**Kick-off: micro linear servo actuator**

Our web shop sells to people who build model aircraft, camera rigs and small robots. They need a push-pull actuator that plugs into a radio receiver and moves a flap, latch or arm. Most returns in this class are units burnt out or stripped after the buyer jammed them. We want ours to survive that, and to be repairable when it does come back.

**Performance**
- 20 mm stroke, 50 N push and pull, 10 mm/s unloaded.
- 10 N across the rod's end at full reach.
- Holds 30 N with the supply off.
- End play 0.25 mm at most. Returns to a commanded position within 0.2 mm, and knows its position at switch-on without moving.
- Moves up to a fifth of the time. Survives a jam at full command.

**Fits**
- M3 pins at both ends, 42 mm apart closed and 62 mm open.
- Our bracket's second M3 bolt crosses the front end face, 39.1 mm ahead of the fixed pin and 7.9 mm below the line of the pins.
- Receiver header: three 0.64 mm square pins at 2.54 mm, in the order signal, plus, ground. Lead about 300 mm.
- 6 V, 3.3 W at most. Command pulse 1 to 2 ms at 50 Hz.

**Limits**
- 53 mm long closed, 17 mm wide, 24 mm high; 25 g with the lead.
- IP54, -10 to +50 °C.
- Survives a 1 m drop in its mailer.
- Our repair bench must be able to open it and change the motor.

**Business**
- 20,000 a year.
- It sells at about 70 euros, so the factory cost should stay under 22 euros.

Processes and suppliers are open.

---

## What 50 N and 10 mm/s ask of a small motor

The rod must push and pull 50 N, but the parts must survive the force of a jam. A stock brushed N20 motor turns at 20,000 rpm on 6 V and stalls at 1.3 mN·m and 0.55 A. The board limits it to 0.51 A, so 1.2 mN·m remains.

Speed fixes the product of screw speed and lead: 10 mm/s is 200 rpm at 3 mm lead, a reduction of 100 with nothing left for friction. I gear it 90.4:1. With 60% gear efficiency, the stalled screw gets 1.2 × 90.4 × 0.6 = 65 mN·m. The force is 2π × 65 / 3 × thread efficiency: about 73 N dry (0.54) and 100 N freshly greased (0.74). I size the load path for 100 N.

## Folding the drive into 42 mm

| Choice | Rejected | Why it loses |
|---|---|---|
| Motor beside the screw | Motor in line | Motor and gearbox 26.3 + bearing 2.5 + nut 3.3 + stroke 20 = 52 mm; the pins are 42 apart |
| Three-start screw, 3 mm lead | Single start, 1 mm lead, geared 30:1 | Dry efficiency falls to 0.32. Even with 0.66 for the gears, as one stage fewer is needed, 2π × 1.2 × 30.1 × 0.66 × 0.32 = 48 N at stall, less than the load |
| Three-start screw | Ball screw | Its price, and less friction to hold the load |
| Five gear stages | Four, with 10:40 pairs | A 40-tooth wheel on the pin 6.3 mm below the screw reaches within 2.2 mm of the screw's axis; the rod's slider needs 3.1 |
| Steel gears | Moulded acetal | Fourth stage: 19 N / (1.41 × 0.2 × 0.35) = 190 MPa at the tooth root |
| Ball bearing for the thrust | Plain collar | 50 N × 0.15 × 2 mm adds 15 mN·m to the 44 needed dry |
| Potentiometer on the rod | Counting motor turns | Position is unknown at switch-on |

The motor lies in a box 15 mm wide. The screw runs in an 11 mm barrel above it, 9.9 mm from the motor's axis.

## Five stages on two pins

Four stages of 10:28 at module 0.2 and one of 17:25 at module 0.3 give 2.8⁴ × 1.471 = 90.4. Four clusters run free on two 1 mm hardened pins, 3.8 mm apart. Three of the clusters are identical.

The pins stand between two 0.8 mm brass plates. Both plates are reamed in one jig, because the teeth would bind if the centres closed by 0.04 mm. The rear plate's round head is a pilot in the bearing's housing, which sets the last stage's centres. Forks in both shells take the gearbox's torque.

## Where the thrust goes

Thrust runs from rod to nut, screw, bearing, shells and fixed eye. When the rod pushes, it also passes through the output gear's hub, but it bypasses the gear teeth. At 100 N:

- Rod beside its bush: about 11 mm², 9 MPa.
- Rod's wall behind the nut, loaded when the rod is pulled: about 11 mm² in shear, 9 MPa.
- Fixed eye beside its hole: about 14 mm², 7 MPa.
- Screw's M1.6 tail, loaded when the rod is pulled: 100 / 1.27 = 79 MPa.
- 618/4 bearing: 100 / 225 = 0.44 of its static rating, and 0.22 at 50 N.

The bearing sits on the output gear's hub. A washer and thin nut clamp both to the screw's collar. The drive nut steadies the screw's far end, which saves a second bearing.

## A short guide for a long reach

The rod is guided by its mouth in the barrel and by a slider at its rear, on two rails. At full stroke the eye stands 22.5 mm beyond the mouth, with about 6.5 mm of guide behind it. A 10 N side load therefore puts about 35 N on the slider. Taken as a round tube 6 × 3.65, the rod sees 225 N·mm / 18.3 mm³ = 12 MPa; the thrust of a stall adds 100 / 17.8 = 6 MPa.

The price of this short guide is wander. With 0.1 mm of play on each side, the eye can move up to 0.8 mm to either side at full reach.

## Pieces, materials and processes

| Piece | Material | Process and what it asks |
|---|---|---|
| Two shells | PA6-GF30 | Moulded without slides; 1° draft, all features open along one pull |
| Rod | PA6-GF30 | Moulded over one long core, so the bore tapers |
| Clusters, motor pinion | MIM-8620, the sintered counterpart of 16MnCr5 | Metal injection moulded, case-hardened; a hob has no run-out between a cluster's pinion and wheel |
| Output gear | 16MnCr5 | Turned, broached, hobbed, hardened; bearing seat ground |
| Lead screw | Stainless 304 | Cold headed, threads rolled, journal turned, flat milled |
| Drive nut | Brass C360 | Cut from square bar, drilled, tapped |
| Gear plates | Brass C260 | Stamped, reamed |
| Pillars | Brass C260 | Turned, tapped, riveted |
| Spacers | Brass C360 | Turned, reamed |
| Eye bush | Stainless 303 | Turned, knurled, reamed |
| Wiper | Phosphor bronze | Stamped, plated |
| Control board | FR4 | Etched, assembled, varnished |

At 20,000 a year, moulds and a progressive die spread their cost well. Motor, bearing, dowel pins, screws, potentiometer track and connectors are bought.

## Getting three wires out of a 0.9 mm floor

The lead's cores are 1.3 mm thick, more than the floor. A 0.15 mm ribbon therefore leaves the case and is spliced to the lead under a shrink sleeve. Power and ground use two 0.5 A tracks each, and the signal has the fifth. A bead of epoxy seals the slot and grips the ribbon.

The board lies on the motor's end cap, soldered to its terminals. The track is glued into the back shell and meets the board through a small keyed plug, so the drive can be lifted out.

## Building it and opening it again

1. Fit wiper, bush and nut to the rod. Build gear, rear plate and bearing onto the screw, then run on the rod.
2. Rivet the pillars and press the pins into the motor plate; screw on the motor, its pinion already fitted.
3. Drop on spacers and greased clusters, add the screw unit, and drive two plate screws.
4. Solder and varnish the board. The drive now runs on the bench.
5. Glue the track into the back shell, lay in the drive, and push in the plug.
6. Fit the front shell with three screws, seal the slot, then splice and plug the lead.

For repair, a knife parts the epoxy and three screws open the case. The motor changes after the board is unsoldered and the rear plate and gears come off. One motor screw's head passes a pillar by 0.1 mm, so it needs a slim bit.

## Against the brief

| Target | Verdict |
|---|---|
| 20 mm stroke; pins 42 / 62 mm | Met; moulded stops lie 0.5 mm beyond each end |
| 50 N both ways | Met by calculation with a cool motor: 73 N at stall with a dry thread. The thrust of a hot one must be worked out |
| 10 mm/s unloaded | To be tested: 20,000 / 90.4 × 3 / 60 = 11.1 mm/s before friction, which leaves 1.3 × (1 − 90.4 / 100) = 0.12 mN·m at the motor for drag. A 16:26 pair on the same centres would give a tenth more thrust and hold, but only 10.0 mm/s, with no margin for friction |
| 10 N across the rod | Met for the rod's strength, 18 MPa with the thrust of a stall against about 100 for moist PA6-GF30; the rails' strength is to be worked out, wear to be tested |
| Hold 30 N unpowered | To be tested |
| End play 0.25 mm | Met for the rod in its case: thread 0.05 + bearing 0.06 + seats 0.06 = 0.17. Slack round the pins comes on top: the fixed eye's 3.1 mm hole adds 0.1 round a full 3 mm pin, which makes 0.27. M3 bolts may be as thin as 2.87 mm, and then add 0.23 there and 0.13 in the rod's bush, which makes 0.53. Open: the buyer must say whether the limit counts the pins; if so, the fixed eye needs a reamed bush, and both ends ground pins |
| Return within 0.2 mm | To be tested |
| Position at switch-on | Met: the potentiometer is absolute |
| One-fifth duty | To be tested; the controller must enforce it |
| Survive a jam | To be tested; power is cut after 0.5 s |
| Bracket bolt, header, lead | Met: groove 39.1 mm ahead and 7.9 below; signal, plus, ground at 2.54 mm; about 300 mm |
| Command pulse 1 to 2 ms | To be tested with the controller's software |
| 6 V, 3.3 W | Not shown: 0.515 A makes 3.1 W, but a current limit 7% high reaches 3.3; its tolerance has to be worked out |
| 53 × 17 × 24 mm | Met: 47.8 × 15 × 21.5 |
| 25 g | Met: 21 g |
| IP54, -10 to +50 °C, 1 m drop | To be tested |
| Repairable | Met by the steps above |
| 20,000 a year | The processes suit it; assembly time is to be worked out |
| 22 euros | Not costed, which must be done before release; served by the stock motor, single bearing, three identical clusters and slide-free shells |

Weak spots:

- **Holding.** The thread's lead angle is 21°, so it doesn't lock by itself. Greased, 30 N puts about 0.11 mN·m on the motor before gear friction, and friction alone must hold that. If the rod creeps in the test, a brake must be added.
- **Gear flanks.** The fourth stage is estimated at 1,450 MPa in a jam, against 1,500 allowed. That rests on the assumed 60% gear efficiency and leaves out the spinning rotor's blow. Both must be worked out before release; the teeth may have to be wider.
- **Bearing.** A thin bearing this small should carry no more than a quarter of its static rating as thrust. 50 N keeps to that; a jam reaches 0.44 until the power is cut. This stays open: the maker must allow it, or a bearing of 400 N static must go in, which needs a wider barrel.
- **Thin threads.** The wall outside the thread is 0.70 mm in the drive nut and 0.40 mm in the pillars.
- **Water.** There is no gasket. A lapped seam, a close greased rod and a varnished board must pass the IP54 test, or a rod wiper and a seam gasket have to be added.

design.py (build123d, millimetres) builds the pieces and their assembly, and ends with product, the parts list, where each made piece names the folder of its shop programs. Its other words: bodies: what moves as one, the first standing still; joins: how the copies of a body hold; joints: a tree, each at 0 in the pose drawn; flexible: thin and springy; couples: gears, screws, belts and cables; cables: drawn only; order: each copy with the way it comes from, and how far; show: about six seconds of the product at work; stands: false if it is held, hung or bolted down; mounted: what a wall, door or bench holds; bends: pressed aside as the other moves; yearly: how many are made in a year; spec: the ratings, loads, sizes and flows of such a product; drives: what moves each axis; tools: tool points with their payload; tolerances: datums, sizes and fits that matter, by piece. Part 1 of 2:

FILE: design.py
"""Micro linear servo actuator: 20 mm stroke, 90:1, 6 V, 50 N."""

import functools
import itertools
import math

from build123d import *


# Body. x = 0 is the rear end; the seam's upper part lies in y = 0.
LENGTH, WIDTH, HEIGHT = 36.5, 15, 21.5
LEDGE_Z, BARREL_W, SHOULDER_R = 12.5, 11, 5
AXIS_Z = HEIGHT - BARREL_W / 2
AXIS = (0, AXIS_Z)
BOX_ROUND, BARREL_ROUND, LEDGE_ROUND = 0.6, 1, 0.7
DRAFT, SHUT_OFF = 1, 3  # SHUT_OFF: degrees, where the mould's halves shut on each other
FRONT, BACK = -1, 1
SEAM_Y, SEAM_STEP = -3, (11.6, 11.8)  # under the rod the seam steps toward the front
EYE_X, EYE_R, EYE_W, EYE_ROUND = -3, 2.75, 6, 0.4
PIN_HOLE, EYE_HOLE = 3, 3.1  # for M3 bolts: the reamed bush and the open bracket groove; the moulded eye
GROOVE_AT = (36.1, 8.1)

# Case screws: x, z, and the y of the head's seat
BARREL_SCREW = (8.1, 19.4, -2.6)
FLOOR_SCREW = (9.7, 1.45, -5.4)
CORNER_SCREW = (34.8, 10.7, -BARREL_W / 2)
CASE_SCREWS = (BARREL_SCREW, FLOOR_SCREW, CORNER_SCREW)
SCREW_D, SCREW_PITCH, SCREW_L, HEAD_D, HEAD_H = 1.4, 0.45, 5.5, 2.3, 0.8
RECESS_R, CLEAR_D, PILOT_D, PILOT_SPARE = 1.3, 1.5, 1.2, 0.5

# Inside of the shells
WALL, FLOOR, RIB, INNER_ROUND = 1, 0.9, 1, 0.4
FLOOR_BOSS_R, BOSS_R, PAD_WALL = {FRONT: 1.6, BACK: 1.4}, 1.4, 0.6
LIP_W, LIP_H, LIP_PLAY, LIP_LEAD = 0.45, 0.6, 0.05, 35  # LIP_LEAD: degrees, on the lips' outer half
ROOM_Y, ROOM_Z, BORE_Y = WIDTH / 2 - WALL, LEDGE_Z - WALL, BARREL_W / 2 - WALL
HOUSING_Z = 11.9  # underside of the bearing's housing
STOP_Z = {FRONT: 13.1, BACK: 16.8}  # underside of the rear stop; at the back the wiper passes under it
RAIL_Y, RAIL_Z, RAIL_T = 2.1, 12.9, 0.9  # the slider runs on two rails
FORK_Z, FORK_H, FORK_DEPTH, FORK_PRONG = 6, 1.2, 1, 0.8  # a fork on each side wall takes the rear plate's edge
CRADLE_X, CRADLE_Y = 25, 3.8
SLIDE_PLAY, SEAT_PLAY, PILOT_PLAY, NIP = 0.1, 0.05, 0.015, 0.02  # on each side; NIP: nylon drawn into what it holds without play
LEAD_IN, FUNNEL = 0.1, 0.3  # on the smallest parts; on all that have room for it

# Rod
STROKE, OVERTRAVEL, EYE_SPAN = 20, 0.5, 42
ROD_EYE_X = EYE_X + EYE_SPAN
ROD_W, ROD_H, ROD_SIDE_H, ROD_ROUND, NOSE_R, NOSE_ROUND = 6, 6, 5, 0.8, 3.05, 0.5
NOSE_HOLE, CORE_DRAFT = 3.2, 0.5
BUSH_D, BUSH_GRIP = 3.7, 0.03
SLIDER_X, SLIDER_L = 9.7, 5
REAR_STOP, FRONT_STOP = SLIDER_X - OVERTRAVEL, SLIDER_X + SLIDER_L + STROKE + OVERTRAVEL

# Lead screw Tr 3 x 3 (P1) with three starts, and its nut
# The rod's backlash is 0.05 in the thread and 0.06 in the bearing; nut and bearing are nipped endwise, and add 0.06 at worst.
LEAD_D, LEAD_ROOT, LEAD_PITCH, STARTS, THREAD_ANGLE, FLANK_PLAY = 3, 1.8, 1, 3, 30, 0.05
LEAD = STARTS * LEAD_PITCH
BLANK_D = 2.46  # the shank on which the thread is rolled; it has the thread's mean section
NUT_AF, NUT_L, NUT_BORE, NUT_MAJOR, POCKET_FLARE = 4.5, 3.3, LEAD_D - LEAD_PITCH, 3.1, 8
NUT_X = SLIDER_X + (SLIDER_L - NUT_L) / 2

# One bearing 618/4 takes the thrust both ways, and the nut steadies the screw's far end
# Its static rating is 225 N: the rated 50 N are 0.22 of it, the hardest stall (100 N) under 0.5.
BEARING_X, BEARING_BORE, BEARING_D, BEARING_W = 1.05, 4, 9, 2.5
INNER_RING_D, OUTER_RING_BORE = 5.2, 7.8
HUB_FIT, HUB_SHORT, HUB_D, HUB_PLAY = 0.004, 0.2, 4.8, 0.05  # the output gear's hub: a k5 seat, and a shoulder that passes through the rear plate
PLATE_T, GEAR_CLEAR, OUT_GEAR_W = 0.8, 0.15, 1.5
REAR_PLATE_X = BEARING_X + BEARING_W + 0.1
SHOULDER_X = REAR_PLATE_X + PLATE_T + GEAR_CLEAR + OUT_GEAR_W
HUB_SHOULDER, HUB_L = SHOULDER_X - BEARING_X - BEARING_W, SHOULDER_X - BEARING_X - HUB_SHORT
NUT_PHASE = (SHOULDER_X - NUT_X + LEAD_PITCH / 2) % LEAD_PITCH  # the nut's grooves face the screw's ridges
COLLAR_D, COLLAR_L, THREAD_FROM, LEAD_TIP, TIP_CHAMFER = 3.4, 0.6, 2, 29, 0.4
HUB_BORE, HUB_MOUTH, JOURNAL_PLAY, JOURNAL_L = 2, 2.4, 0.02, SHOULDER_X - BEARING_X - 0.35  # the journal ends inside the hub
FLAT_AT, FLAT_END = 0.82, 0.15  # the flat that drives the screw: from the axis, and from the collar
WASHER_D, WASHER_BORE, WASHER_T = 4.5, 1.65, 0.5
TAIL_D, TAIL_PITCH, TAIL_L = 1.6, 0.35, 1.95  # the lock nut's thread runs on through the washer, and centres it
TAIL_BLANK = TAIL_D - 0.65 * TAIL_PITCH
LOCK_AF, LOCK_H = 3.2, 1  # ISO 4035 M1.6
LOCK_ROOM_D, LOCK_ROOM_X, BULKHEAD_HOLE = 4.1, -0.7, 3.8

# Gear train: four stages of 10:28 and one of 17:25 give 90.4:1
# All teeth are case-hardened and bear 1500 MPa for life. Stalled, the fourth stage sees 1450 and the last 930.
MODULE, PINION_TEETH, WHEEL_TEETH, SHIFT = 0.2, 10, 28, 0.45
OUT_MODULE, OUT_PINION_TEETH, OUT_GEAR_TEETH = 0.3, 17, 25
PRESSURE_ANGLE, BACKLASH = 20, 0.03  # the backlash comes off the wheels
OUT_BACKLASH = 0.04  # off both gears of the last stage
CENTRES = MODULE * (PINION_TEETH + WHEEL_TEETH) / 2
MOTOR_Z = 6.1
MOTOR_AT = (0, MOTOR_Z)
TOP_PIN = (0, AXIS_Z - OUT_MODULE * (OUT_PINION_TEETH + OUT_GEAR_TEETH) / 2)
SIDE_ANGLE = math.degrees(math.asin((TOP_PIN[1] - MOTOR_Z) / 2 / CENTRES))
SIDE_PIN = (CENTRES * math.cos(math.radians(SIDE_ANGLE)), (TOP_PIN[1] + MOTOR_Z) / 2)
STAGE, END_PLAY = 1.55, 0.04  # STAGE: from one wheel's plane to the next; END_PLAY: at each of a pin's four gaps
OUT_REACH = 0.9  # the output cluster is this much longer than the others
CLUSTER_L, SPACER_L = 2 * STAGE - END_PLAY, STAGE - END_PLAY
PINION_W, MOTOR_PINION_W, TOOTH_LEAD = 1.8, 1.2, 0.15  # the motor's pinion ends short of cluster 2's wheel, with room for the rotor's end play
OUT_PINION_W = STAGE + OUT_REACH - 0.5  # it ends 0.5 short of cluster 3's pinion; the two can float 0.2 together
BOSS_D, BOSS_H, PRESS = 1.6, 0.1, 0.015  # the thrust bosses pass the other pin's wheels
PIN_D, PIN_L, PIN_LEAD, RUNNING_BORE, SPACER_D, SPACER_BORE = 1, 12, 0.45, 1.04, 1.65, 1.02

# Gearbox frame
# The rear plate's head is a pilot in the bearing's housing, and rings the output gear's hub: the last stage's centres open 0.07 at most (contact ratio 1.3).
PLATE_W, PLATE_CORNER, PLATE_CUT, PLATE_LOW, PLATE_TOP = 12.6, 0.5, 4.2, 1.35, 11.15
PILOT_HEAD, NECK_W = OUTER_RING_BORE - 2 * PILOT_PLAY, 4.4
PLATE_GAP = 5 * STAGE + OUT_REACH + END_PLAY
MOTOR_PLATE_X = REAR_PLATE_X + PLATE_T + PLATE_GAP
SLIP, PIN_MOUTH = 0.02, 1.4  # SLIP: on the diameter of what is pushed together by hand
PIN_POSITION = 0.04  # the zone of the pins' holes, which holds their centres to +-0.02; at -0.04 the teeth would bind
PILLARS = ((4.6, 3.8), (-4.6, 9.4))
PILLAR_D, PILLAR_FOOT, WAIST_D, WAIST_L = 2.4, 2.1, 1.5, 2.5  # slim, so that a motor screw passes it; the waist clears the boss of the floor's screw
RIVET_HOLE, RIVET_D = 1.5, 2
PLATE_THREAD, PLATE_PITCH, PLATE_HOLE, PILLAR_TAPPED, PILLAR_DRILLED = 1.6, 0.35, 1.7, 2.8, 3.4
PLATE_SCREW_L, PLATE_SCREW_HEAD, PLATE_HEAD_H = 3, 3.2, 1.3  # ISO 7045 M1.6 x 3

# Motor of the N20 size with a flat on its shaft
MOTOR_D, MOTOR_FLATS, MOTOR_L = 12, 10, 15
MOTOR_X = MOTOR_PLATE_X + PLATE_T
MOTOR_BOSS_D, MOTOR_BOSS_H, MOTOR_CAP_D, MOTOR_CAP_H = 4, 0.7, 5, 1
SHAFT_D, SHAFT_L, SHAFT_FLAT, ARMATURE_D, ARMATURE_L = 1, 2.05, 0.3, 7.4, 10
MOTOR_HOLES, MOTOR_THREAD, MOTOR_PITCH, MOTOR_TAPPED = 9, 1.4, 0.3, 2
MOTOR_SCREW_L, MOTOR_SCREW_HEAD, MOTOR_HEAD_H = 2.2, 2, 0.48  # JCIS 10-70 class 1, the small head of precision screws
HEAD_RIM = MOTOR_HEAD_H - (MOTOR_SCREW_HEAD - MOTOR_THREAD) / 2
HEAD_SUNK = 0.07  # the heads lie under the face on which cluster 1 runs
COUNTERSINK_D = MOTOR_SCREW_HEAD + 2 * (HEAD_RIM + HEAD_SUNK)
MOTOR_SCREWS = ((-MOTOR_HOLES / 2, MOTOR_Z), (MOTOR_HOLES / 2, MOTOR_Z))
TERMINALS, TERMINAL_W, TERMINAL_T, TERMINAL_L = 8, 0.9, 0.25, 2.5

# Control board. It lies on the motor's end cap, is centred by the terminals and stays clear of the shells
BOARD_X = MOTOR_X + MOTOR_L + MOTOR_CAP_H
BOARD_T, BOARD_W, BOARD_H, BOARD_CORNER, TERMINAL_HOLE = 0.8, 12.4, 9.6, 0.5, 1
TONGUE_W, TONGUE_H = 3, 1.3  # it rises between the rails, and carries the socket's upper foot
BOARD_FACE = BOARD_X + BOARD_T

# The track's plug and socket, JST SUR with three ways; the mouth faces the open side of the back shell, above the motor's terminal
SENSOR_AT, SENSOR_PITCH, SENSOR_RETURN = (0.4, 8.95), 0.8, 5.6
SENSOR_SOCKET, SENSOR_NOSE, SENSOR_GRIP = (2.7, 4.6, 1.75), (1.9, 3.2, 1.15), (1.2, 3.8, 1.45)  # depth, width, height
SENSOR_KEY = 0.15

# Potentiometer track and wiper
TRACK_X, TRACK_H, TRACK_T, PRINT_T = 6.5, 3.55, 0.4, 0.02
TRACK_MID, TRACK_FACE = RAIL_Z + TRACK_H / 2, BORE_Y - TRACK_T
TAB_X, TAB_W, TAB_Z, WIRE_HOLE, WIRE_TOP = 32.5, 1.2, 10.1, 0.45, 12.2  # the tab ends above the board's regulator
SOLDER_R, SOLDER_H = 0.35, 0.3  # room for each wire's joint behind the tab
RAIL_END = {FRONT: LENGTH, BACK: TAB_X - TAB_W / 2 - 0.2}  # the back rail ends at the track's tab, 1.2 beyond the furthest place of the slider's heel
STRIPS_APART, STRIP_W, STRIP_L = 1.8, 1.5, 22
WIPER_X, WIPER_Y, WIPER_T, WIPER_ROOT = 14.6, 3.15, 0.12, 1.8
FINGER_W, FINGER_SLIT, FINGER_RISE, FINGER_FALL, FINGER_R, FINGER_HEEL, FINGER_TIP = 0.55, 0.2, 9, 20, 0.5, 0.2, 0.3
WIPER_W = STRIPS_APART + FINGER_SLIT + 2 * FINGER_W
# Free, the fingers stand 0.5 higher, and each presses with 0.085 N. Play and tolerance take or add 0.2: 0.05 N at least, 480 MPa at most.
FINGER_PRELOAD = 5.6  # degrees
STUDS, STUD_D, STUD_HOLE, STUD_HEAD_D, STUD_HEAD_H = [(WIPER_ROOT / 2, y) for y in (-0.8, 0.8)], 0.8, 0.9, 1.45, 0.5

# Ribbon with five tracks at 1 mm pitch
RIBBON_W, RIBBON_T, RIBBON_Y, RIBBON_PITCH = 6, 0.15, -2.4, 1
FURROW_W, FURROW_DEPTH = 0.3, 0.06  # the cover film sinks between the tracks
RIBBON_TOP, RIBBON_BEND, RIBBON_RUN, RIBBON_EXIT = 3.35, 0.6, 1.15, 0.2
SLOT_X, SLOT_PLAY, CHANNEL_H = 33.9, 0.25, 0.35
RIBBON_PATH = ((39, 0.5, 8, 5), (42, 1, 11, 14), (45, 1.6, 12, 25), (48, 2.3, 15, 33), (52, 3.5, 18, 35), (56, 4.9, 20, 38))
# Shrink sleeve: x, z, rise, twist, width and thickness of each section
SLEEVE_PATH = (
    (50.2, 2.8, 16, 35, 6.9, 1.4), (51.1, 3.15, 17, 35, 7, 2), (54, 4.15, 19, 36, 7, 2.1), (57, 5.3, 20, 37, 6.9, 2.2),
    (58, 5.9, 21, 39, 6.3, 2.7), (60.4, 7.1, 22, 46, 5.6, 3.2), (62.8, 8.2, 22, 55, 5, 3.8),
)
SLEEVE_WALL, SLEEVE_STEP = 0.35, 3  # at this section it steps up from the ribbon onto the cores

WIRE_D, SENSOR_WIRE_D = 1.3, 0.39
SPLICES = {1: -1.5, 0: 0.5, -1: 2}  # in pitches across the ribbon: black on tracks 1 and 2, red on 3 and 4, white on 5
LEAD_LEAN = (25, 25, 15, 8)
LEAD_PATH = (
    (65.5, -2.9, 8.4), (69.8, -5.1, 7.7), (75.2, -8.8, 6.4), (81.6, -13.1, 6.7), (86.2, -19.8, 7.3), (88.4, -28, 7.6),
    (87.3, -35, 7.9), (84.2, -43, 7.7), (79.4, -49.8, 8.7), (74, -53.8, 10.3), (67.4, -55.5, 11.7), (60.5, -53.1, 12.6),
    (55.2, -47, 12), (53, -38.7, 10.2), (55.3, -31, 8.1), (60.5, -25.6, 6.7), (67.3, -22.2, 5.8), (73.6, -22.4, 4),
    (80.2, -25.2, 2.3), (85.1, -30.5, 2.2), (87.8, -39.9, 5.9), (85.5, -47.1, 9.7), (80.7, -51.1, 12.9), (74.2, -52.9, 14.5),
    (66.1, -51.8, 14), (59.6, -47.2, 10.6), (56.4, -41.3, 6.8), (55.6, -33, 4), (59.9, -25.2, 2.5), (67.3, -21, 2),
    (76, -18.9, 2.1), (84.1, -20.4, 2.4), (88.5, -24.2, 3.3), (90.7, -30.3, 6), (90, -36.5, 9), (84.9, -43.3, 11.8),
    (78.7, -47.1, 12.2), (72, -50.1, 11),
)

# Three-way servo plug, 2.54 pitch, for 0.64 square pins
PLUG_L, PLUG_W, PLUG_T, PLUG_PITCH = 14, 7.6, 2.5, 2.54
PLUG_NOSE, CAVITY_W, CAVITY_H, PLUG_MOUTH = 0.8, 1.9, 1.7, 1
WINDOW_X, WINDOW_L, LATCH_END, LATCH_W, PANEL_DEPTH, BARB = 4, 1.8, 9.2, 1.4, 0.1, 0.35
LATCH_RIB_L, LATCH_RIB_W = 2.9, 0.8
SOCKET_W, SOCKET_L, CRIMP_X, CRIMP_L, CONTACT_T = 1.6, 4.9, 8, 3.5, 0.12
PLUG_PLACE = Location((48, -60, 3.95), (75, 17, 18))


def along(x, at, turn=0):
    """Places a piece that is built along z parallel to the rod, through at = (y, z)."""
    return Location(Plane((x, *at), x_dir=(0, 1, 0), z_dir=(1, 0, 0))) * Rot(0, 0, turn)


def across(y):
    """The side view at y: a sketch's x and y are the product's x and z."""
    return Plane.XZ.offset(-y)


def patch(x0, x1, y0, y1):
    """A rectangle between these limits."""
    with BuildSketch() as outline:
        with Locations(((x0 + x1) / 2, (y0 + y1) / 2)):
            Rectangle(abs(x1 - x0), abs(y1 - y0))
    return outline.sketch


def disc(at, d):
    with BuildSketch() as outline:
        with Locations(at[:2]):
            Circle(d / 2)
    return outline.sketch


def notch(at, r, way):
    """A round-bottomed notch that opens along way."""
    with BuildSketch() as outline:
        SlotCenterPoint((at[0] + 2 * way[0], at[1] + 2 * way[1]), at[:2], 2 * r)
    return outline.sketch


def corner_outline(r):
    """The box's corner that is set back round the third screw."""
    x, z, _ = CORNER_SCREW
    with BuildSketch() as outline:
        with Locations((x - r, z - r)):
            RectangleRounded(8, 8, r, align=Align.MIN)
    return outline.sketch


def drafted(outline, y0, y1, draft=DRAFT):
    """A side-view outline at y0, carried to y1. It narrows on the way, or widens if the draft is negative."""
    face = outline.face()
    if not draft:
        return Solid.extrude(across(y0) * face, (0, y1 - y0, 0))
    if draft < 0:
        face = Face(face.outer_wire().offset_2d(abs(y1 - y0) * math.tan(math.radians(-draft)), Kind.INTERSECTION))
        y0, y1 = y1, y0
    face = across(y0) * face
    return Solid.extrude_taper(face if face.normal_at().Y * (y1 - y0) > 0 else -face, (0, y1 - y0, 0), abs(draft))


def turned(profile):
    """A round body about z from its half section, given as (diameter, z)."""
    with BuildPart() as body:
        with BuildSketch(Plane.XZ):
            with BuildLine():
                Polyline([(d / 2, z) for d, z in profile], close=True)
            make_face()
        revolve(axis=Axis.Z)
    return body.part


# Shells

def root(side):
    """Where a shell's draft begins."""
    return 0 if side == FRONT else SEAM_Y


def barrel_section(inset, low):
    """The barrel seen from its end, from z = low up."""
    with BuildSketch() as section:
        add(patch(inset - BARREL_W / 2, BARREL_W / 2 - inset, low, HEIGHT - inset))
        fillet(section.vertices().group_by(Axis.Y)[-1], SHOULDER_R - inset)
    return section.sketch


def rod_section(play=0):
    """Flat sides, arched top and bottom."""
    w, h, side = ROD_W / 2 + play, ROD_H / 2 + play, ROD_SIDE_H / 2 + play
    with BuildSketch() as section:
        with BuildLine():
            ThreePointArc((w, AXIS_Z + side), (0, AXIS_Z + h), (-w, AXIS_Z + side))
            Line((-w, AXIS_Z + side), (-w, AXIS_Z - side))
            ThreePointArc((-w, AXIS_Z - side), (0, AXIS_Z - h), (w, AXIS_Z - side))
            Line((w, AXIS_Z - side), (w, AXIS_Z + side))
        make_face()
        fillet(section.vertices(), ROD_ROUND + play)
    return section.sketch


@functools.cache
def seam_side(side):
    """All that lies on one shell's side of the stepped seam."""
    far = 2 * LENGTH
    with BuildPart() as half:
        with BuildSketch(Plane.YZ):
            with BuildLine():
                Polyline((SEAM_Y, -far), (SEAM_Y, SEAM_STEP[0]), (0, SEAM_STEP[1]), (0, far), (side * far, far), (side * far, -far), close=True)
            make_face()
        extrude(amount=far, both=True)
    return half.part


@functools.cache
def skin(side):
    """The outer body of one shell, solid. The back's side mirrors the front's"""
    y0 = root(side)
    with BuildPart() as box:
        add(drafted(patch(0, LENGTH, 0, LEDGE_Z), y0, side * WIDTH / 2))
        fillet([e for e in box.edges() if abs(e.center().Y - y0) > 0.1], BOX_ROUND)
    with BuildPart() as barrel:
        with BuildSketch(Plane.YZ):
            add(barrel_section(0, MOTOR_Z))
            add(patch(0, side * WIDTH, 0, 2 * HEIGHT), mode=Mode.INTERSECT)
        extrude(amount=LENGTH)
        add(drafted(patch(0, LENGTH, 0, 2 * HEIGHT), y0, side * WIDTH), mode=Mode.INTERSECT)
        for x, r in ((0, BOX_ROUND), (LENGTH, BARREL_ROUND)):
            fillet([e for e in barrel.edges() if abs(e.center().X - x) < 0.2 and abs(e.center().Y) > 0.1 and e.center().Z > MOTOR_Z + 1], r)
    with BuildPart() as eye:
        add(drafted(notch((EYE_X, AXIS_Z), EYE_R, (1, 0)), 0, side * EYE_W / 2))
        fillet([e for e in eye.edges() if abs(e.center().Y) > EYE_W / 2 - 0.01], EYE_ROUND)
    with BuildPart() as body:
        add(box.part)
        add(barrel.part)
        fillet([e for e in body.edges() if e.length > LENGTH / 2 and abs(abs(e.center().Y) - BARREL_W / 2) < 0.01 and e.center().Z < LEDGE_Z], LEDGE_ROUND)
        add(eye.part)
        add(drafted(disc(GROOVE_AT, PIN_HOLE), SEAM_Y - side * 0.1, side * WIDTH, -DRAFT), mode=Mode.SUBTRACT)
        if side == FRONT:
            for outline, screw in zip(recesses(RECESS_R), CASE_SCREWS):
                add(drafted(outline, screw[2], -WIDTH, -DRAFT), mode=Mode.SUBTRACT)
        add(seam_side(side), mode=Mode.INTERSECT)
    return body.part


def recesses(r):
    """The outlines round the three screw heads."""
    return notch(BARREL_SCREW, r, (0, 1)), notch(FLOOR_SCREW, r, (0, -1)), corner_outline(r)


def funnel(x0, x1, y, side):
    """Plan of the lead-in to a slot from x0 to x1 that opens at y."""
    with BuildSketch() as mouth:
        with BuildLine():
            Polyline((x0 - FUNNEL, y), (x1 + FUNNEL, y), (x1, y + side * 2 * FUNNEL), (x0, y + side * 2 * FUNNEL), close=True)
        make_face()
    return mouth.sketch


def room(side):
    """The hollow of one shell, less its housings, bosses, rails and ribs."""
    y0, wall_y = root(side), side * ROOM_Y
    with BuildSketch() as groove_wall:  # behind the bracket groove; it also takes the corner screw
        add(patch(CORNER_SCREW[0] - BOSS_R - 0.1, LENGTH + WALL, GROOVE_AT[1] - PIN_HOLE / 2 - FLOOR, SEAM_STEP[0] if side == FRONT else RAIL_Z - 0.35))
        fillet(groove_wall.vertices().group_by(Axis.X)[0].sort_by(Axis.Y)[0], PIN_HOLE / 2 + FLOOR - 0.2)
    blocks = (
        patch(0, REAR_PLATE_X + PLATE_T, HOUSING_Z, HEIGHT),  # the bearing's housing
        patch(REAR_STOP - RIB, REAR_STOP, STOP_Z[side], HEIGHT),  # rear stop
        patch(FRONT_STOP, LENGTH, CORNER_SCREW[1], HEIGHT),  # front stop
        notch(BARREL_SCREW, BOSS_R, (0, 1)),
        groove_wall.sketch,
    )
    with BuildPart() as box:
        add(drafted(patch(WALL, LENGTH - WALL, FLOOR, ROOM_Z), y0, wall_y))
        fillet([e for e in box.edges() if abs(e.center().Y - wall_y) < 0.01], INNER_ROUND)
    with BuildPart() as hollow:
        with BuildSketch(Plane.YZ):
            add(barrel_section(WALL, MOTOR_Z))
        extrude(amount=LENGTH)
        add(drafted(patch(WALL, LENGTH - WALL, FLOOR, HEIGHT), y0, side * WIDTH / 2), mode=Mode.INTERSECT)
        add(box.part)
        if side == BACK:  # a relief for the solder joints behind the track's tab
            add(drafted(patch(RAIL_END[BACK], CORNER_SCREW[0], TAB_Z, WIRE_TOP + SOLDER_R), BORE_Y, BORE_Y + SOLDER_H))
        for block in blocks:
            add(drafted(block, y0, side * WIDTH / 2, -DRAFT), mode=Mode.SUBTRACT)
        add(drafted(notch(FLOOR_SCREW, FLOOR_BOSS_R[side], (0, -1)), SEAM_Y, side * WIDTH / 2, -DRAFT / 2), mode=Mode.SUBTRACT)
        add(drafted(patch(REAR_STOP - RIB / 2, RAIL_END[side], RAIL_Z - RAIL_T, RAIL_Z), side * BORE_Y, side * RAIL_Y), mode=Mode.SUBTRACT)
        with BuildSketch(Plane.YZ.offset(CRADLE_X)):  # the cradle round the motor's far end
            add(patch(side * CRADLE_Y, wall_y, 0, ROOM_Z))
            add(disc(MOTOR_AT, MOTOR_D + 2 * SEAT_PLAY), mode=Mode.SUBTRACT)
        extrude(amount=RIB, mode=Mode.SUBTRACT)
        edge, tip = side * (PLATE_W / 2 - NIP), side * (PLATE_W / 2 - FORK_DEPTH)
        rear, front = REAR_PLATE_X - PILOT_PLAY, REAR_PLATE_X + PLATE_T + PILOT_PLAY
        with BuildSketch(Plane.XY.offset(FORK_Z)):  # the fork, which takes the gearbox's torque
            add(patch(rear - FORK_PRONG, front + FORK_PRONG, tip, wall_y))
            add(patch(rear, front, tip, edge), mode=Mode.SUBTRACT)
            add(funnel(rear, front, tip, side), mode=Mode.SUBTRACT)
        extrude(amount=FORK_H, mode=Mode.SUBTRACT)
        if side == FRONT:
            add(drafted(patch(CORNER_SCREW[0] - BOSS_R, LENGTH, CORNER_SCREW[1], RAIL_Z - RAIL_T / 2), SEAM_Y, -BARREL_W / 2, -DRAFT), mode=Mode.SUBTRACT)  # joins the corner screw's wall to the rail
            for pad, screw in zip(recesses(RECESS_R + PAD_WALL), CASE_SCREWS):
                add(drafted(pad & patch(0, LENGTH, 0, ROOM_Z + 0.3) if screw is CORNER_SCREW else pad, screw[2] + PAD_WALL, -WIDTH, -DRAFT), mode=Mode.SUBTRACT)
    return hollow.part


def ribbon_way():
    """Side view of the slot in the floor and of the channel under the end wall."""
    with BuildSketch() as way:
        with BuildLine():
            Polyline((SLOT_X, 0), (SLOT_X, FLOOR + 0.3), (LENGTH - WALL - 0.1, FLOOR + 0.3), (LENGTH - WALL - 0.1, FLOOR), (LENGTH - WALL + 0.4, CHANNEL_H), (LENGTH, CHANNEL_H), (LENGTH, 0), close=True)
        make_face()
    return way.sketch


def ribbon_slot(side):
    """One shell's share of the ribbon's way. Its two edges on the outside lean by the shut-off angle"""
    y0, y1 = RIBBON_Y + side * (RIBBON_W / 2 + SLOT_PLAY), SEAM_Y - side * 0.1
    with BuildPart() as slot:
        add(drafted(ribbon_way(), y0, y1, -DRAFT))
        for edge in (patch(SLOT_X, SLOT_X + WALL, 0, FLOOR + 0.3), patch(SLOT_X, LENGTH, 0, CHANNEL_H)):
            add(drafted(edge, y0, y1, -SHUT_OFF))
    return slot.part


def lips(play=0):
    """The front shell's lips, which lap the seam from inside."""
    boss_x, inner = FLOOR_SCREW[0], LENGTH - WALL
    runs = (
        (REAR_STOP + 1, FRONT_STOP - 0.5, HEIGHT - WALL, HEIGHT - WALL + LIP_W, 0),
        (WALL - LIP_W, WALL, FLOOR - LIP_W, ROOM_Z - 0.5, SEAM_Y),
        (WALL - LIP_W, boss_x - FLOOR_BOSS_R[FRONT], FLOOR - LIP_W, FLOOR, SEAM_Y),
        (boss_x + FLOOR_BOSS_R[FRONT], SLOT_X - 0.8, FLOOR - LIP_W, FLOOR, SEAM_Y),
        (inner, inner + LIP_W, FLOOR + 0.8, GROOVE_AT[1] - PIN_HOLE, SEAM_Y),
    )
    rim = patch(WALL - LIP_W, inner + LIP_W, FLOOR - LIP_W, HEIGHT - WALL + LIP_W)
    with BuildPart() as lip:
        for x0, x1, z0, z1, y in runs:
            outline = patch(x0 - 3 * play, x1 + 3 * play, z0 - play, z1 + play)
            with BuildSketch(across(y)):
                add(outline)
            extrude(amount=-LIP_H - 3 * play if play else -LIP_H / 2)
            if not play:
                add(drafted(outline, y + LIP_H / 2, y + LIP_H, 0) & drafted(rim, y + LIP_H / 2, y + LIP_H, LIP_LEAD))
    return lip.part


def bearing_room():
    """Half section of the rooms round the screw's axis: lock nut, washer, bearing, the rear plate's head, output gear and screw."""
    rear, front = BEARING_X + NIP, BEARING_X + BEARING_W - NIP  # the shoulders that take the thrust touch the outer ring only
    steps = (
        (LOCK_ROOM_D, BEARING_X - WASHER_T - SLIDE_PLAY),
        (WASHER_D + 2 * SLIDE_PLAY, BEARING_X - GEAR_CLEAR),
        (OUTER_RING_BORE, rear),
        (BEARING_D + 2 * PILOT_PLAY, front),
        (OUTER_RING_BORE, REAR_PLATE_X + PLATE_T),
        (tip_d(OUT_MODULE, OUT_GEAR_TEETH) + 2 * GEAR_CLEAR, SHOULDER_X + GEAR_CLEAR),
        (BULKHEAD_HOLE, SLIDER_X),
    )
    profile = [(0, LOCK_ROOM_X)]
    for d, x in steps:
        profile += [(d, profile[-1][1]), (d, x)]
    return [*profile, (0, SLIDER_X)]


def shell(side):
    """One half of the housing, pulled along y."""
    with BuildPart() as half:
        add(skin(side))
        add(room(side), mode=Mode.SUBTRACT)
        add(along(0, AXIS) * turned(bearing_room()), mode=Mode.SUBTRACT)
        with BuildSketch(Plane.XY.offset(ROOM_Z)):  # the housing is open below for the rear plate's neck
            add(patch(BEARING_X + GEAR_CLEAR, SHOULDER_X, -NECK_W / 2 - 0.2, NECK_W / 2 + 0.2))
        extrude(amount=AXIS_Z - ROOM_Z, mode=Mode.SUBTRACT)
        with BuildSketch(Plane.XY.offset(AXIS_Z + BEARING_D / 2)):  # leads the bearing in between its shoulders
            add(funnel(BEARING_X + NIP, BEARING_X + BEARING_W - NIP, -side * FUNNEL / 2, side))
        extrude(amount=-RIB, mode=Mode.SUBTRACT)
        with BuildSketch(Plane.YZ.offset(FRONT_STOP - 0.5)):  # the rod's mouth
            add(rod_section(SLIDE_PLAY))
        extrude(amount=LENGTH - FRONT_STOP + 1, mode=Mode.SUBTRACT)
        with BuildSketch(across(0)):
            add(disc((EYE_X, AXIS_Z), EYE_HOLE))
        extrude(amount=EYE_W, both=True, mode=Mode.SUBTRACT)
        add(ribbon_slot(side), mode=Mode.SUBTRACT)
        if side == FRONT:
            add(lips())
            add(drafted(disc(CORNER_SCREW, 2 * (BOSS_R + LIP_PLAY)), SEAM_Y, 0.1, -DRAFT / 2), mode=Mode.SUBTRACT)
            for screw in CASE_SCREWS:
                add(drafted(disc(screw, CLEAR_D), screw[2] - 0.1, 1, -DRAFT / 2), mode=Mode.SUBTRACT)
        else:
            add(lips(LIP_PLAY), mode=Mode.SUBTRACT)
            add(drafted(disc(CORNER_SCREW, 2 * BOSS_R), SEAM_Y, 0.1, -DRAFT / 2))  # this boss rises over the seam's step and locates the front shell
            for screw in CASE_SCREWS:
                with BuildSketch(across(screw[2])):
                    add(disc(screw, PILOT_D))
                extrude(amount=-SCREW_L - PILOT_SPARE, mode=Mode.SUBTRACT)
    return half.part


def make_front_shell():
    return shell(FRONT)


def make_back_shell():
    return shell(BACK)


def cross_recess(across_slots, slot, depth):
    """A cross recess that sinks from z = 0."""
    with BuildPart() as recess:
        Cone(slot / 2, across_slots / 2, depth, align=(Align.CENTER, Align.CENTER, Align.MAX))
        with BuildSketch():
            Rectangle(across_slots, slot)
            Rectangle(slot, across_slots)
        extrude(amount=-depth, mode=Mode.INTERSECT)
    return recess.part


def make_case_screw():
    with BuildPart() as screw:
        Cylinder(HEAD_D / 2, HEAD_H, align=(Align.CENTER, Align.CENTER, Align.MIN))
        fillet(screw.edges().group_by(Axis.Z)[-1], 0.45)
        Cylinder(SCREW_D / 2, SCREW_L, align=(Align.CENTER, Align.CENTER, Align.MAX))
        chamfer(screw.edges().group_by(Axis.Z)[0], 0.25)
        add(Pos(0, 0, HEAD_H) * cross_recess(1.4, 0.35, 0.65), mode=Mode.SUBTRACT)
    return screw.part


# Rod

def core_d(x):
    """The rod's bore, which widens from the nose to the slider."""
    return NOSE_HOLE + 2 * (ROD_EYE_X + NOSE_R - x) * math.tan(math.radians(CORE_DRAFT))


def nut_pocket():
    """A seat without draft that nips the nut, behind a flared mouth."""
    half = NUT_AF / 2
    outline = patch(NUT_X + NIP, NUT_X + NUT_L - NIP, AXIS_Z - half + NIP, AXIS_Z + half - NIP)
    with BuildPart() as pocket:
        with BuildSketch(across(0)):
            add(outline)
        extrude(amount=half, both=True)
        add(drafted(outline, -half, -BORE_Y, -POCKET_FLARE))
    return pocket.part


def make_rod(staked=True):
    """Eye, hollow stem and slider in one moulding. The studs are melted over the wiper."""
    nose_x, head_top, sole = ROD_EYE_X + NOSE_R, STUD_HEAD_D - STUD_HEAD_H / 2, RAIL_Z + 0.02  # with both drafts the sole is 0.1 over the rails
    with BuildPart() as slider:
        with BuildSketch(Plane.YZ.offset(SLIDER_X)):
            add(barrel_section(WALL + SLIDE_PLAY, ROOM_Z))
            add(patch(WIPER_Y, WIDTH, 0, RAIL_Z + TRACK_H + 0.2), mode=Mode.SUBTRACT)
        extrude(amount=SLIDER_L)
        with BuildSketch(mode=Mode.PRIVATE) as outline:  # both ends of the sole are chamfered
            add(patch(SLIDER_X, SLIDER_X + SLIDER_L, sole, HEIGHT))
            chamfer(outline.vertices().group_by(Axis.Y)[0], FUNNEL)
        add(drafted(outline.sketch, 0, -ROD_W) + drafted(outline.sketch, 0, ROD_W), mode=Mode.INTERSECT)
        with BuildSketch(across(0)):  # clears the boss of the barrel's screw, and the pad behind its head
            add(notch((BARREL_SCREW[0] + OVERTRAVEL, BARREL_SCREW[1]), BOSS_R + 0.15, (0, 1)))
        extrude(amount=WIDTH, both=True, mode=Mode.SUBTRACT)
        pad_r = RECESS_R + PAD_WALL + 0.1
        add(drafted(patch(REAR_STOP, NUT_X + 0.1, BARREL_SCREW[1] - pad_r, HEIGHT), BARREL_SCREW[2] + PAD_WALL + 0.1, -WIDTH, -DRAFT), mode=Mode.SUBTRACT)
    with BuildPart() as nose:
        with BuildSketch(across(0)):
            SlotCenterPoint((ROD_EYE_X / 2, AXIS_Z), (ROD_EYE_X, AXIS_Z), 2 * NOSE_R)
        extrude(amount=ROD_W / 2, both=True)
        fillet(nose.faces().filter_by(Axis.Y).edges(), NOSE_ROUND)
    with BuildPart() as rod:
        with BuildSketch(Plane.YZ.offset(NUT_X + NUT_L / 2)):
            add(rod_section())
        extrude(amount=nose_x - NUT_X)
        add(nose.part, mode=Mode.INTERSECT)
        add(slider.part)
        add(along(0, AXIS) * turned([(0, 0), (core_d(0), 0), (core_d(nose_x + 1), nose_x + 1), (0, nose_x + 1)]), mode=Mode.SUBTRACT)
        add(nut_pocket(), mode=Mode.SUBTRACT)
        with BuildSketch(across(0)):
            add(disc((ROD_EYE_X, AXIS_Z), BUSH_D - BUSH_GRIP))
        extrude(amount=ROD_W, both=True, mode=Mode.SUBTRACT)
        if staked:
            stud = [(STUD_D, WIPER_T), (STUD_HEAD_D, WIPER_T), (head_top, WIPER_T + STUD_HEAD_H), (0, WIPER_T + STUD_HEAD_H)]
        else:
            tail = WIPER_T + STUD_HEAD_H * (STUD_HEAD_D**2 + STUD_HEAD_D * head_top + head_top**2) / 3 / STUD_D**2
            stud = [(STUD_D, tail), (0, tail)]
        for at in STUDS:
            add(WIPER_PLACE * Pos(*at) * turned([(0, 0), (STUD_D, 0), *stud]))
    return rod.part


def make_eye_bush():
    """It is pressed in warm, tapered end first, and the nylon flows into its knurl. The knurl is left plain here"""
    return turned([(PIN_HOLE, 0), (BUSH_D, 0), (BUSH_D, ROD_W - FUNNEL), (BUSH_D - 2 * LEAD_IN, ROD_W), (PIN_HOLE, ROD_W)])


WIPER_PLACE = Location(Plane((WIPER_X, WIPER_Y, TRACK_MID), x_dir=(-1, 0, 0), z_dir=(0, 1, 0)))


def finger_length():
    """The straight part of a finger whose crest lies on the track."""
    a, height = math.radians(FINGER_RISE), TRACK_FACE - PRINT_T - WIPER_Y
    return (height - WIPER_T - (2 * FINGER_R + WIPER_T) * (1 - math.cos(a))) / math.sin(a)


def make_wiper():
    """A pad on the rod's studs with two sprung fingers for each strip; they point to the rear"""
    middle = FINGER_R + WIPER_T / 2
    fingers = [(strip * STRIPS_APART + twin * (FINGER_W + FINGER_SLIT)) / 2 for strip in (-1, 1) for twin in (-1, 1)]
    with BuildPart() as wiper:
        with BuildSketch():
            add(patch(0, WIPER_ROOT, -WIPER_W / 2, WIPER_W / 2))
            with Locations(STUDS):
                Circle(STUD_HOLE / 2, mode=Mode.SUBTRACT)
        extrude(amount=WIPER_T)
        with BuildSketch([across(y) for y in fingers]):
            with BuildLine():
                heel = Line((WIPER_ROOT, WIPER_T / 2), (WIPER_ROOT + FINGER_HEEL, WIPER_T / 2))
                rise = JernArc(heel @ 1, heel % 1, middle, FINGER_RISE)
                arm = PolarLine(rise @ 1, finger_length(), FINGER_RISE)
                crest = JernArc(arm @ 1, arm % 1, middle, -FINGER_RISE - FINGER_FALL)
                PolarLine(crest @ 1, FINGER_TIP, -FINGER_FALL)
            trace(line_width=WIPER_T)
        extrude(amount=FINGER_W / 2, both=True)
    return wiper.part


def make_track():
    """A carbon strip and a silver collector on laminate. It comes with its three wires soldered into the tab"""
    with BuildPart() as track:
        with BuildSketch():
            add(patch(TRACK_X, TAB_X + TAB_W / 2, RAIL_Z, RAIL_Z + TRACK_H))
            add(patch(TAB_X - TAB_W / 2, TAB_X + TAB_W / 2, TAB_Z, RAIL_Z))
            with Locations([(TAB_X, WIRE_TOP - k * SENSOR_PITCH) for k in range(3)]):
                Circle(WIRE_HOLE / 2, mode=Mode.SUBTRACT)
        extrude(amount=TRACK_T)
        with BuildSketch(Plane.XY.offset(TRACK_T)):
            with Locations((TRACK_X + 0.1 + STRIP_L / 2, TRACK_MID)):
                with GridLocations(0, STRIPS_APART, 1, 2):
                    Rectangle(STRIP_L, STRIP_W)
        extrude(amount=PRINT_T)
    return track.part


# Lead screw

def helical_grooves(bottom, top, z0, z1):
    """Trapezoidal grooves from the diameter of their bottom to that of their open top. One of them crosses +x at each whole pitch from z = 0."""
    pitch_d, widens = LEAD_D - LEAD_PITCH / 2, math.copysign(math.tan(math.radians(THREAD_ANGLE / 2)), top - bottom)
    low, high = (((LEAD_PITCH + FLANK_PLAY) / 2 + (d - pitch_d) * widens) / 2 for d in (bottom, top))
    with BuildPart() as turn:
        with BuildLine() as way:
            Helix(LEAD, LEAD, pitch_d / 2)
        with BuildSketch(Plane.XZ):
            with BuildLine():
                Polyline((bottom / 2, -low), (top / 2, -high), (top / 2, high), (bottom / 2, low), close=True)
            make_face()
        sweep(path=way.line, is_frenet=True)
    return [Pos(0, 0, k * LEAD_PITCH) * turn.part for k in range(math.floor((z0 - LEAD) / LEAD_PITCH), math.ceil(z1 / LEAD_PITCH) + 1)]


def make_lead_screw():
    """z = 0 is the collar's face on the output gear"""
    journal, tail, end = HUB_BORE - JOURNAL_PLAY, -JOURNAL_L - TAIL_PITCH, -JOURNAL_L - TAIL_L
    with BuildPart() as thread:
        add(turned([(0, THREAD_FROM), (LEAD_D, THREAD_FROM), (LEAD_D, LEAD_TIP - TIP_CHAMFER), (LEAD_D - 2 * TIP_CHAMFER, LEAD_TIP), (0, LEAD_TIP)]))
        for groove in helical_grooves(LEAD_ROOT, LEAD_D + 0.4, THREAD_FROM, LEAD_TIP):
            add(groove, mode=Mode.SUBTRACT)
    with BuildPart() as screw:
        add(turned([(0, end), (TAIL_D - 2 * LEAD_IN, end), (TAIL_D, end + LEAD_IN), (TAIL_D, tail), (TAIL_BLANK, tail), (TAIL_BLANK, -JOURNAL_L),
                    (journal - LEAD_IN, -JOURNAL_L), (journal, LEAD_IN - JOURNAL_L), (journal, 0), (COLLAR_D, 0), (COLLAR_D, COLLAR_L),
                    (BLANK_D, COLLAR_L), (BLANK_D, THREAD_FROM), (0, THREAD_FROM)]))
        with BuildSketch(Plane.XY.offset(-JOURNAL_L)):  # the flat for the output gear
            add(patch(FLAT_AT, HUB_BORE, -HUB_BORE, HUB_BORE))
        extrude(amount=JOURNAL_L - FLAT_END, mode=Mode.SUBTRACT)
        add(thread.part)
    return screw.part


def make_drive_nut():
    """A square nut that is pressed into the slider's pocket"""
    with BuildPart() as nut:
        Box(NUT_AF, NUT_AF, NUT_L, align=(Align.CENTER, Align.CENTER, Align.MIN))
        Cylinder(NUT_BORE / 2, 3 * NUT_L, mode=Mode.SUBTRACT)
        for groove in helical_grooves(NUT_MAJOR, NUT_BORE - 0.4, -LEAD_PITCH, NUT_L):
            add(Pos(0, 0, NUT_PHASE) * groove, mode=Mode.SUBTRACT)
    return nut.part


def ring(d, bore, length):
    with BuildPart() as body:
        with BuildSketch():
            Circle(d / 2)
            Circle(bore / 2, mode=Mode.SUBTRACT)
        extrude(amount=length)
    return body.part


def make_inner_ring():
    with BuildPart() as race:
        add(ring(INNER_RING_D, BEARING_BORE, BEARING_W))
        chamfer(race.edges().filter_by(GeomType.CIRCLE).group_by(SortBy.RADIUS)[0], LEAD_IN)
    return race.part


def make_outer_ring():
    """With the balls and the cage, which lie back from its faces, as one ring"""
    with BuildPart() as race:
        Cylinder(BEARING_D / 2, BEARING_W, align=(Align.CENTER, Align.CENTER, Align.MIN))
        chamfer(race.edges().filter_by(GeomType.CIRCLE), LEAD_IN)
        Cylinder(INNER_RING_D / 2 + 0.03, 2 * BEARING_W, mode=Mode.SUBTRACT)
        with Locations((0, 0, 0), (0, 0, BEARING_W)):
            Cylinder(OUTER_RING_BORE / 2, 0.6, mode=Mode.SUBTRACT)
    return race.part


def make_clamp_washer():
    return ring(WASHER_D, WASHER_BORE, WASHER_T)


def make_lock_nut():
    with BuildPart() as nut:
        with BuildSketch():
            RegularPolygon(LOCK_AF / 2, 6, major_radius=False)
        extrude(amount=LOCK_H)
        add(turned([(TAIL_D, 0), (LOCK_AF - 0.1, 0), (LOCK_AF + 0.7, 0.25), (LOCK_AF + 0.7, LOCK_H - 0.25), (LOCK_AF - 0.1, LOCK_H), (TAIL_D, LOCK_H)]), mode=Mode.INTERSECT)
    return nut.part


# Gears. Those of module 0.2 are finer than the hob cuts, and are metal injection moulded.

def tip_d(module, teeth, shift=0):
    return module * (teeth + 2 + 2 * shift)


@functools.cache
def toothed(module, teeth, shift=0, backlash=0):
    """The outline of an involute spur gear with one tooth on +x."""
    angle = math.radians(PRESSURE_ANGLE)
    base, tip = module * teeth / 2 * math.cos(angle), tip_d(module, teeth, shift) / 2
    foot = tip - 2.25 * module
    half = (math.pi / 2 + 2 * shift * math.tan(angle) - backlash / module) / teeth + math.tan(angle) - angle
    rolls = [math.sqrt(max(r / base, 1) ** 2 - 1) for r in (foot, tip)]
    rolls = [rolls[0] + (rolls[1] - rolls[0]) * k / 4 for k in range(5)]
    flank = [(base * math.hypot(1, t), half - t + math.atan(t)) for t in rolls]

    def at(r, a):
        return r * math.cos(a), r * math.sin(a)

    with BuildSketch() as outline:
        with BuildLine():
            for k in range(teeth):
                middle, step = 2 * math.pi * k / teeth, 2 * math.pi / teeth
                for way in (-1, 1):
                    Spline([at(r, middle + way * a) for r, a in flank])
                    if foot < base:
                        Line(at(foot, middle + way * half), at(base, middle + way * half))
                ThreePointArc(at(tip, middle - flank[-1][1]), at(tip, middle), at(tip, middle + flank[-1][1]))
                ThreePointArc(at(foot, middle + flank[0][1]), at(foot, middle + step / 2), at(foot, middle + step - flank[0][1]))
        make_face()
    return outline.sketch


def d_bore(d, flat):
    with BuildSketch() as hole:
        Circle(d / 2)
        add(patch(flat, d, -d, d), mode=Mode.SUBTRACT)
    return hole.sketch


PINION_BORE = (SHAFT_D + SLIP, SHAFT_FLAT + SLIP)
GEAR_BORE = (HUB_BORE, FLAT_AT + JOURNAL_PLAY)


def make_motor_pinion():
    """It slips onto the shaft's flat as far as the flat goes, and retaining compound keeps it there"""
    with BuildPart() as pinion:
        extrude(toothed(MODULE, PINION_TEETH, SHIFT), amount=MOTOR_PINION_W)
        extrude(d_bore(*PINION_BORE), amount=MOTOR_PINION_W, mode=Mode.SUBTRACT)
    return pinion.part


def cluster(pinion, pinion_w, length, bore, mouth):
    """Pinion, wheel and thrust boss in one piece. It goes onto its pin boss first, and is chamfered at that end"""
    tip, face = tip_d(MODULE, WHEEL_TEETH, -SHIFT), length - BOSS_H
    with BuildPart() as gear:
        extrude(pinion, amount=pinion_w)
        with BuildSketch(Plane.XY.offset(pinion_w)):
            add(toothed(MODULE, WHEEL_TEETH, -SHIFT, BACKLASH))
        extrude(amount=face - pinion_w)
        add(turned([(tip - 2 * TOOTH_LEAD, face), (tip + 2 * TOOTH_LEAD, face), (tip + 2 * TOOTH_LEAD, face - 2 * TOOTH_LEAD)]), mode=Mode.SUBTRACT)
        with Locations((0, 0, length)):
            Cylinder(BOSS_D / 2, BOSS_H, align=(Align.CENTER, Align.CENTER, Align.MAX))
            Hole(bore / 2)
            if mouth:
                CounterSinkHole(bore / 2, bore / 2 + mouth, counter_sink_angle=90)
    return gear.part


def make_cluster_gear(bore=RUNNING_BORE, mouth=LEAD_IN):
    return cluster(toothed(MODULE, PINION_TEETH, SHIFT), PINION_W, CLUSTER_L, bore, mouth)


def make_output_cluster(bore=RUNNING_BORE, mouth=LEAD_IN):
    return cluster(toothed(OUT_MODULE, OUT_PINION_TEETH, 0, OUT_BACKLASH), OUT_PINION_W, CLUSTER_L + OUT_REACH, bore, mouth)

def gear_blank(seat):
    """Half section of the output gear's outside from its face on the collar to the hub's end; seat: the diameter in the bearing."""
    tip = tip_d(OUT_MODULE, OUT_GEAR_TEETH)
    return [(tip - 2 * TOOTH_LEAD, 0), (tip, TOOTH_LEAD), (tip, OUT_GEAR_W), (HUB_D, OUT_GEAR_W), (HUB_D, HUB_SHOULDER),
            (seat, HUB_SHOULDER), (seat, HUB_L - FUNNEL), (seat - FUNNEL, HUB_L)]


def make_output_gear():
    """Its hub carries the bearing, and ends inside the narrowest ring; the lock nut clamps washer, ring and gear to the screw's collar"""
    with BuildPart() as gear:
        extrude(toothed(OUT_MODULE, OUT_GEAR_TEETH, 0, OUT_BACKLASH), amount=OUT_GEAR_W)
        tip = tip_d(OUT_MODULE, OUT_GEAR_TEETH)
        add(turned([(tip - 2 * TOOTH_LEAD, 0), (tip + 2 * TOOTH_LEAD, 0), (tip + 2 * TOOTH_LEAD, 2 * TOOTH_LEAD)]), mode=Mode.SUBTRACT)
        add(turned([(0, OUT_GEAR_W), *gear_blank(BEARING_BORE + HUB_FIT)[3:], (0, HUB_L)]))
        extrude(d_bore(*GEAR_BORE), amount=HUB_L, mode=Mode.SUBTRACT)
        Cone(HUB_MOUTH / 2, 0, HUB_MOUTH / 2, align=(Align.CENTER, Align.CENTER, Align.MIN), mode=Mode.SUBTRACT)
    return gear.part


def make_gear_pin():
    """The tapered end leads the gears and the rear plate on."""
    return turned([(0, 0), (PIN_D - 2.5 * LEAD_IN, 0), (PIN_D, PIN_LEAD), (PIN_D, PIN_L - LEAD_IN), (PIN_D - LEAD_IN, PIN_L), (0, PIN_L)])


def make_short_spacer():
    return ring(SPACER_D, SPACER_BORE, SPACER_L)


def make_long_spacer():
    return ring(SPACER_D, SPACER_BORE, SPACER_L + OUT_REACH)


# Gearbox frame

def plate_corners():
    """(y, z) round a gear plate; the cut corner shows a feeder which way round it lies."""
    w = PLATE_W / 2
    return [(PLATE_CUT - w, PLATE_LOW), (w, PLATE_LOW), (w, PLATE_TOP), (-w, PLATE_TOP), (-w, PLATE_LOW + PLATE_CUT)]


def make_rear_plate():
    """It slips onto the gear pins and is screwed to the pillars. Its head rings the output gear's hub"""
    with BuildPart() as plate:
        with BuildSketch() as outline:
            Polygon(plate_corners(), align=None)
            add(patch(-NECK_W / 2, NECK_W / 2, PLATE_TOP, AXIS_Z))
            fillet(outline.vertices().filter_by_position(Axis.Y, 0, PLATE_TOP + 0.1), PLATE_CORNER)
            add(disc(AXIS, PILOT_HEAD))
        extrude(amount=PLATE_T)
        with Locations(AXIS):
            Hole(HUB_D / 2 + HUB_PLAY)
        with Locations(*PILLARS):
            Hole(PLATE_HOLE / 2)
        with Locations([(*at, PLATE_T) for at in (TOP_PIN, SIDE_PIN)]):
            CounterSinkHole((PIN_D + SLIP) / 2, PIN_MOUTH / 2, counter_sink_angle=90)
    return plate.part


def make_motor_plate():
    """The gear pins are pressed in flush, and the pillars riveted in flush, before the motor covers them"""
    with BuildPart() as plate:
        with BuildSketch() as outline:
            Polygon(plate_corners(), align=None)
            fillet(outline.vertices(), PLATE_CORNER)
        extrude(amount=PLATE_T)
        with Locations(TOP_PIN, SIDE_PIN):
            Hole((PIN_D - PRESS) / 2)
        with Locations([(*at, PLATE_T) for at in PILLARS]):
            CounterSinkHole(RIVET_HOLE / 2, RIVET_D / 2, counter_sink_angle=90)
        with Locations(MOTOR_AT):
            Hole(MOTOR_BOSS_D / 2)
        with Locations([Location(at, (180, 0, 0)) for at in MOTOR_SCREWS]):
            CounterSinkHole(CLEAR_D / 2, COUNTERSINK_D / 2, counter_sink_angle=90)
    return plate.part


def pillar_tail(riveted):
    """Half section from the tail's end to the shoulder on the motor plate, which is z = 0."""
    shank = RIVET_HOLE - SLIP
    cone = (RIVET_D - shank) / 2
    if riveted:
        tail = [(RIVET_D, -PLATE_T), (shank, cone - PLATE_T)]
    else:
        end = cone - PLATE_T - cone * (RIVET_D**2 + RIVET_D * shank + shank**2) / 3 / shank**2
        tail = [(shank - 2 * LEAD_IN, end), (shank, end + LEAD_IN)]
    return [*tail, (shank, 0), (PILLAR_D, 0)]


def make_pillar(riveted=True):
    """Riveted into the motor plate, and tapped for the rear plate's screw"""
    tail, core, waist = pillar_tail(riveted), PLATE_THREAD - PLATE_PITCH, PILLAR_FOOT + WAIST_L
    tapped, drilled = PLATE_GAP - PILLAR_TAPPED, PLATE_GAP - PILLAR_DRILLED
    return turned([(0, tail[0][1]), *tail, (PILLAR_D, PILLAR_FOOT), (WAIST_D, PILLAR_FOOT), (WAIST_D, waist), (PILLAR_D, waist), (PILLAR_D, PLATE_GAP),
                   (PLATE_THREAD, PLATE_GAP), (PLATE_THREAD, tapped), (core, tapped), (core, drilled), (0, drilled - 0.2 * core)])


def make_plate_screw():
    with BuildPart() as screw:
        Cylinder(PLATE_SCREW_HEAD / 2, PLATE_HEAD_H, align=(Align.CENTER, Align.CENTER, Align.MIN))
        fillet(screw.edges().group_by(Axis.Z)[-1], 0.7)
        Cylinder(PLATE_THREAD / 2, PLATE_SCREW_L, align=(Align.CENTER, Align.CENTER, Align.MAX))
        chamfer(screw.edges().group_by(Axis.Z)[0], 0.2)
        add(Pos(0, 0, PLATE_HEAD_H) * cross_recess(1.7, 0.4, 0.9), mode=Mode.SUBTRACT)
    return screw.part


# Motor and electrics

def make_motor_can():
    """z = 0 is the mounting face; the shaft points to -z."""
    with BuildPart() as can:
        with BuildSketch():
            Circle(MOTOR_D / 2)
            Rectangle(MOTOR_D, MOTOR_FLATS, mode=Mode.INTERSECT)
        extrude(amount=MOTOR_L)
        Cylinder(MOTOR_BOSS_D / 2 - 0.02, MOTOR_BOSS_H, align=(Align.CENTER, Align.CENTER, Align.MAX))
        with Locations((0, 0, MOTOR_L)):
            Cylinder(MOTOR_CAP_D / 2, MOTOR_CAP_H, align=(Align.CENTER, Align.CENTER, Align.MIN))
            with GridLocations(TERMINALS, 0, 2, 1):
                Box(TERMINAL_T, TERMINAL_W, TERMINAL_L, align=(Align.CENTER, Align.CENTER, Align.MIN))
        with Locations((0, 0, MOTOR_L / 2)):
            Cylinder(ARMATURE_D / 2 + 0.2, ARMATURE_L + 0.2, mode=Mode.SUBTRACT)
        Cylinder(SHAFT_D / 2 + 0.02, 2 * MOTOR_L + 0.4, mode=Mode.SUBTRACT)
        with GridLocations(MOTOR_HOLES, 0, 2, 1):
            Cylinder(MOTOR_THREAD / 2, 2 * MOTOR_TAPPED, mode=Mode.SUBTRACT)
    return can.part


def make_motor_rotor():
    with BuildPart() as rotor:
        with Locations((0, 0, -SHAFT_L)):
            Cylinder(SHAFT_D / 2, SHAFT_L + MOTOR_L, align=(Align.CENTER, Align.CENTER, Align.MIN))
        chamfer(rotor.edges().filter_by(GeomType.CIRCLE), LEAD_IN)
        with BuildSketch(Plane.XY.offset(-SHAFT_L)):
            add(patch(SHAFT_FLAT, SHAFT_D, -SHAFT_D, SHAFT_D))
        extrude(amount=MOTOR_PINION_W, mode=Mode.SUBTRACT)
        with Locations((0, 0, MOTOR_L / 2)):
            Cylinder(ARMATURE_D / 2, ARMATURE_L)
    return rotor.part


def make_motor_screw():
    """Countersunk; z = 0 is the head's top."""
    with BuildPart() as screw:
        add(turned([(0, 0), (MOTOR_SCREW_HEAD, 0), (MOTOR_SCREW_HEAD, -HEAD_RIM), (MOTOR_THREAD, -MOTOR_HEAD_H),
                    (MOTOR_THREAD, 0.15 - MOTOR_SCREW_L), (MOTOR_THREAD - 0.3, -MOTOR_SCREW_L), (0, -MOTOR_SCREW_L)]))
        add(cross_recess(1.3, 0.3, 0.6), mode=Mode.SUBTRACT)
    return screw.part


def make_control_board():
    """The bare board"""
    with BuildPart() as board:
        with BuildSketch() as outline:
            Rectangle(BOARD_W, BOARD_H)
            with Locations((0, BOARD_H / 2)):
                Trapezoid(TONGUE_W + 2 * TONGUE_H, TONGUE_H, 45, align=(Align.CENTER, Align.MIN))
            fillet(outline.vertices(), BOARD_CORNER)
            with GridLocations(TERMINALS, 0, 2, 1):
                Circle(TERMINAL_HOLE / 2, mode=Mode.SUBTRACT)
        extrude(amount=BOARD_T)
    return board.part


def sensor_nose(nip=0):
    """The part of the plug that lies in the socket, with its key. The socket's middle is x = 0, and its mouth faces -x."""
    depth, width, height = SENSOR_NOSE
    with BuildPart() as nose:
        with BuildSketch(Plane.YZ.offset(-SENSOR_SOCKET[0] / 2)):
            with Locations((0, SENSOR_SOCKET[2] / 2)):
                Rectangle(width - 2 * nip, height - 2 * nip)
            with Locations((SENSOR_PITCH, (SENSOR_SOCKET[2] + height) / 2)):
                Rectangle(4 * SENSOR_KEY, 2 * SENSOR_KEY)
        extrude(amount=depth)
    return nose.part


def make_sensor_socket():
    with BuildPart() as socket:
        Box(*SENSOR_SOCKET, align=(Align.CENTER, Align.CENTER, Align.MIN))
        add(sensor_nose(NIP), mode=Mode.SUBTRACT)
    return socket.part


def make_sensor_plug():
    with BuildPart() as plug:
        add(sensor_nose())
        chamfer(plug.edges().filter_by(Axis.Z).group_by(Axis.X)[-1].group_by(SortBy.LENGTH)[-1], FUNNEL)
        with Locations((-SENSOR_SOCKET[0] / 2, 0, SENSOR_SOCKET[2] / 2)):
            Box(*SENSOR_GRIP, align=(Align.MAX, Align.CENTER, Align.CENTER))
    return plug.part


def lying(x, z, rise, twist):
    """A section's plane across the ribbon or the sleeve; its x is their width."""
    return Plane(Location((x, RIBBON_Y, z), (0, -rise, 0)) * Rot(-twist, 0, 0) * Plane.YZ.location)
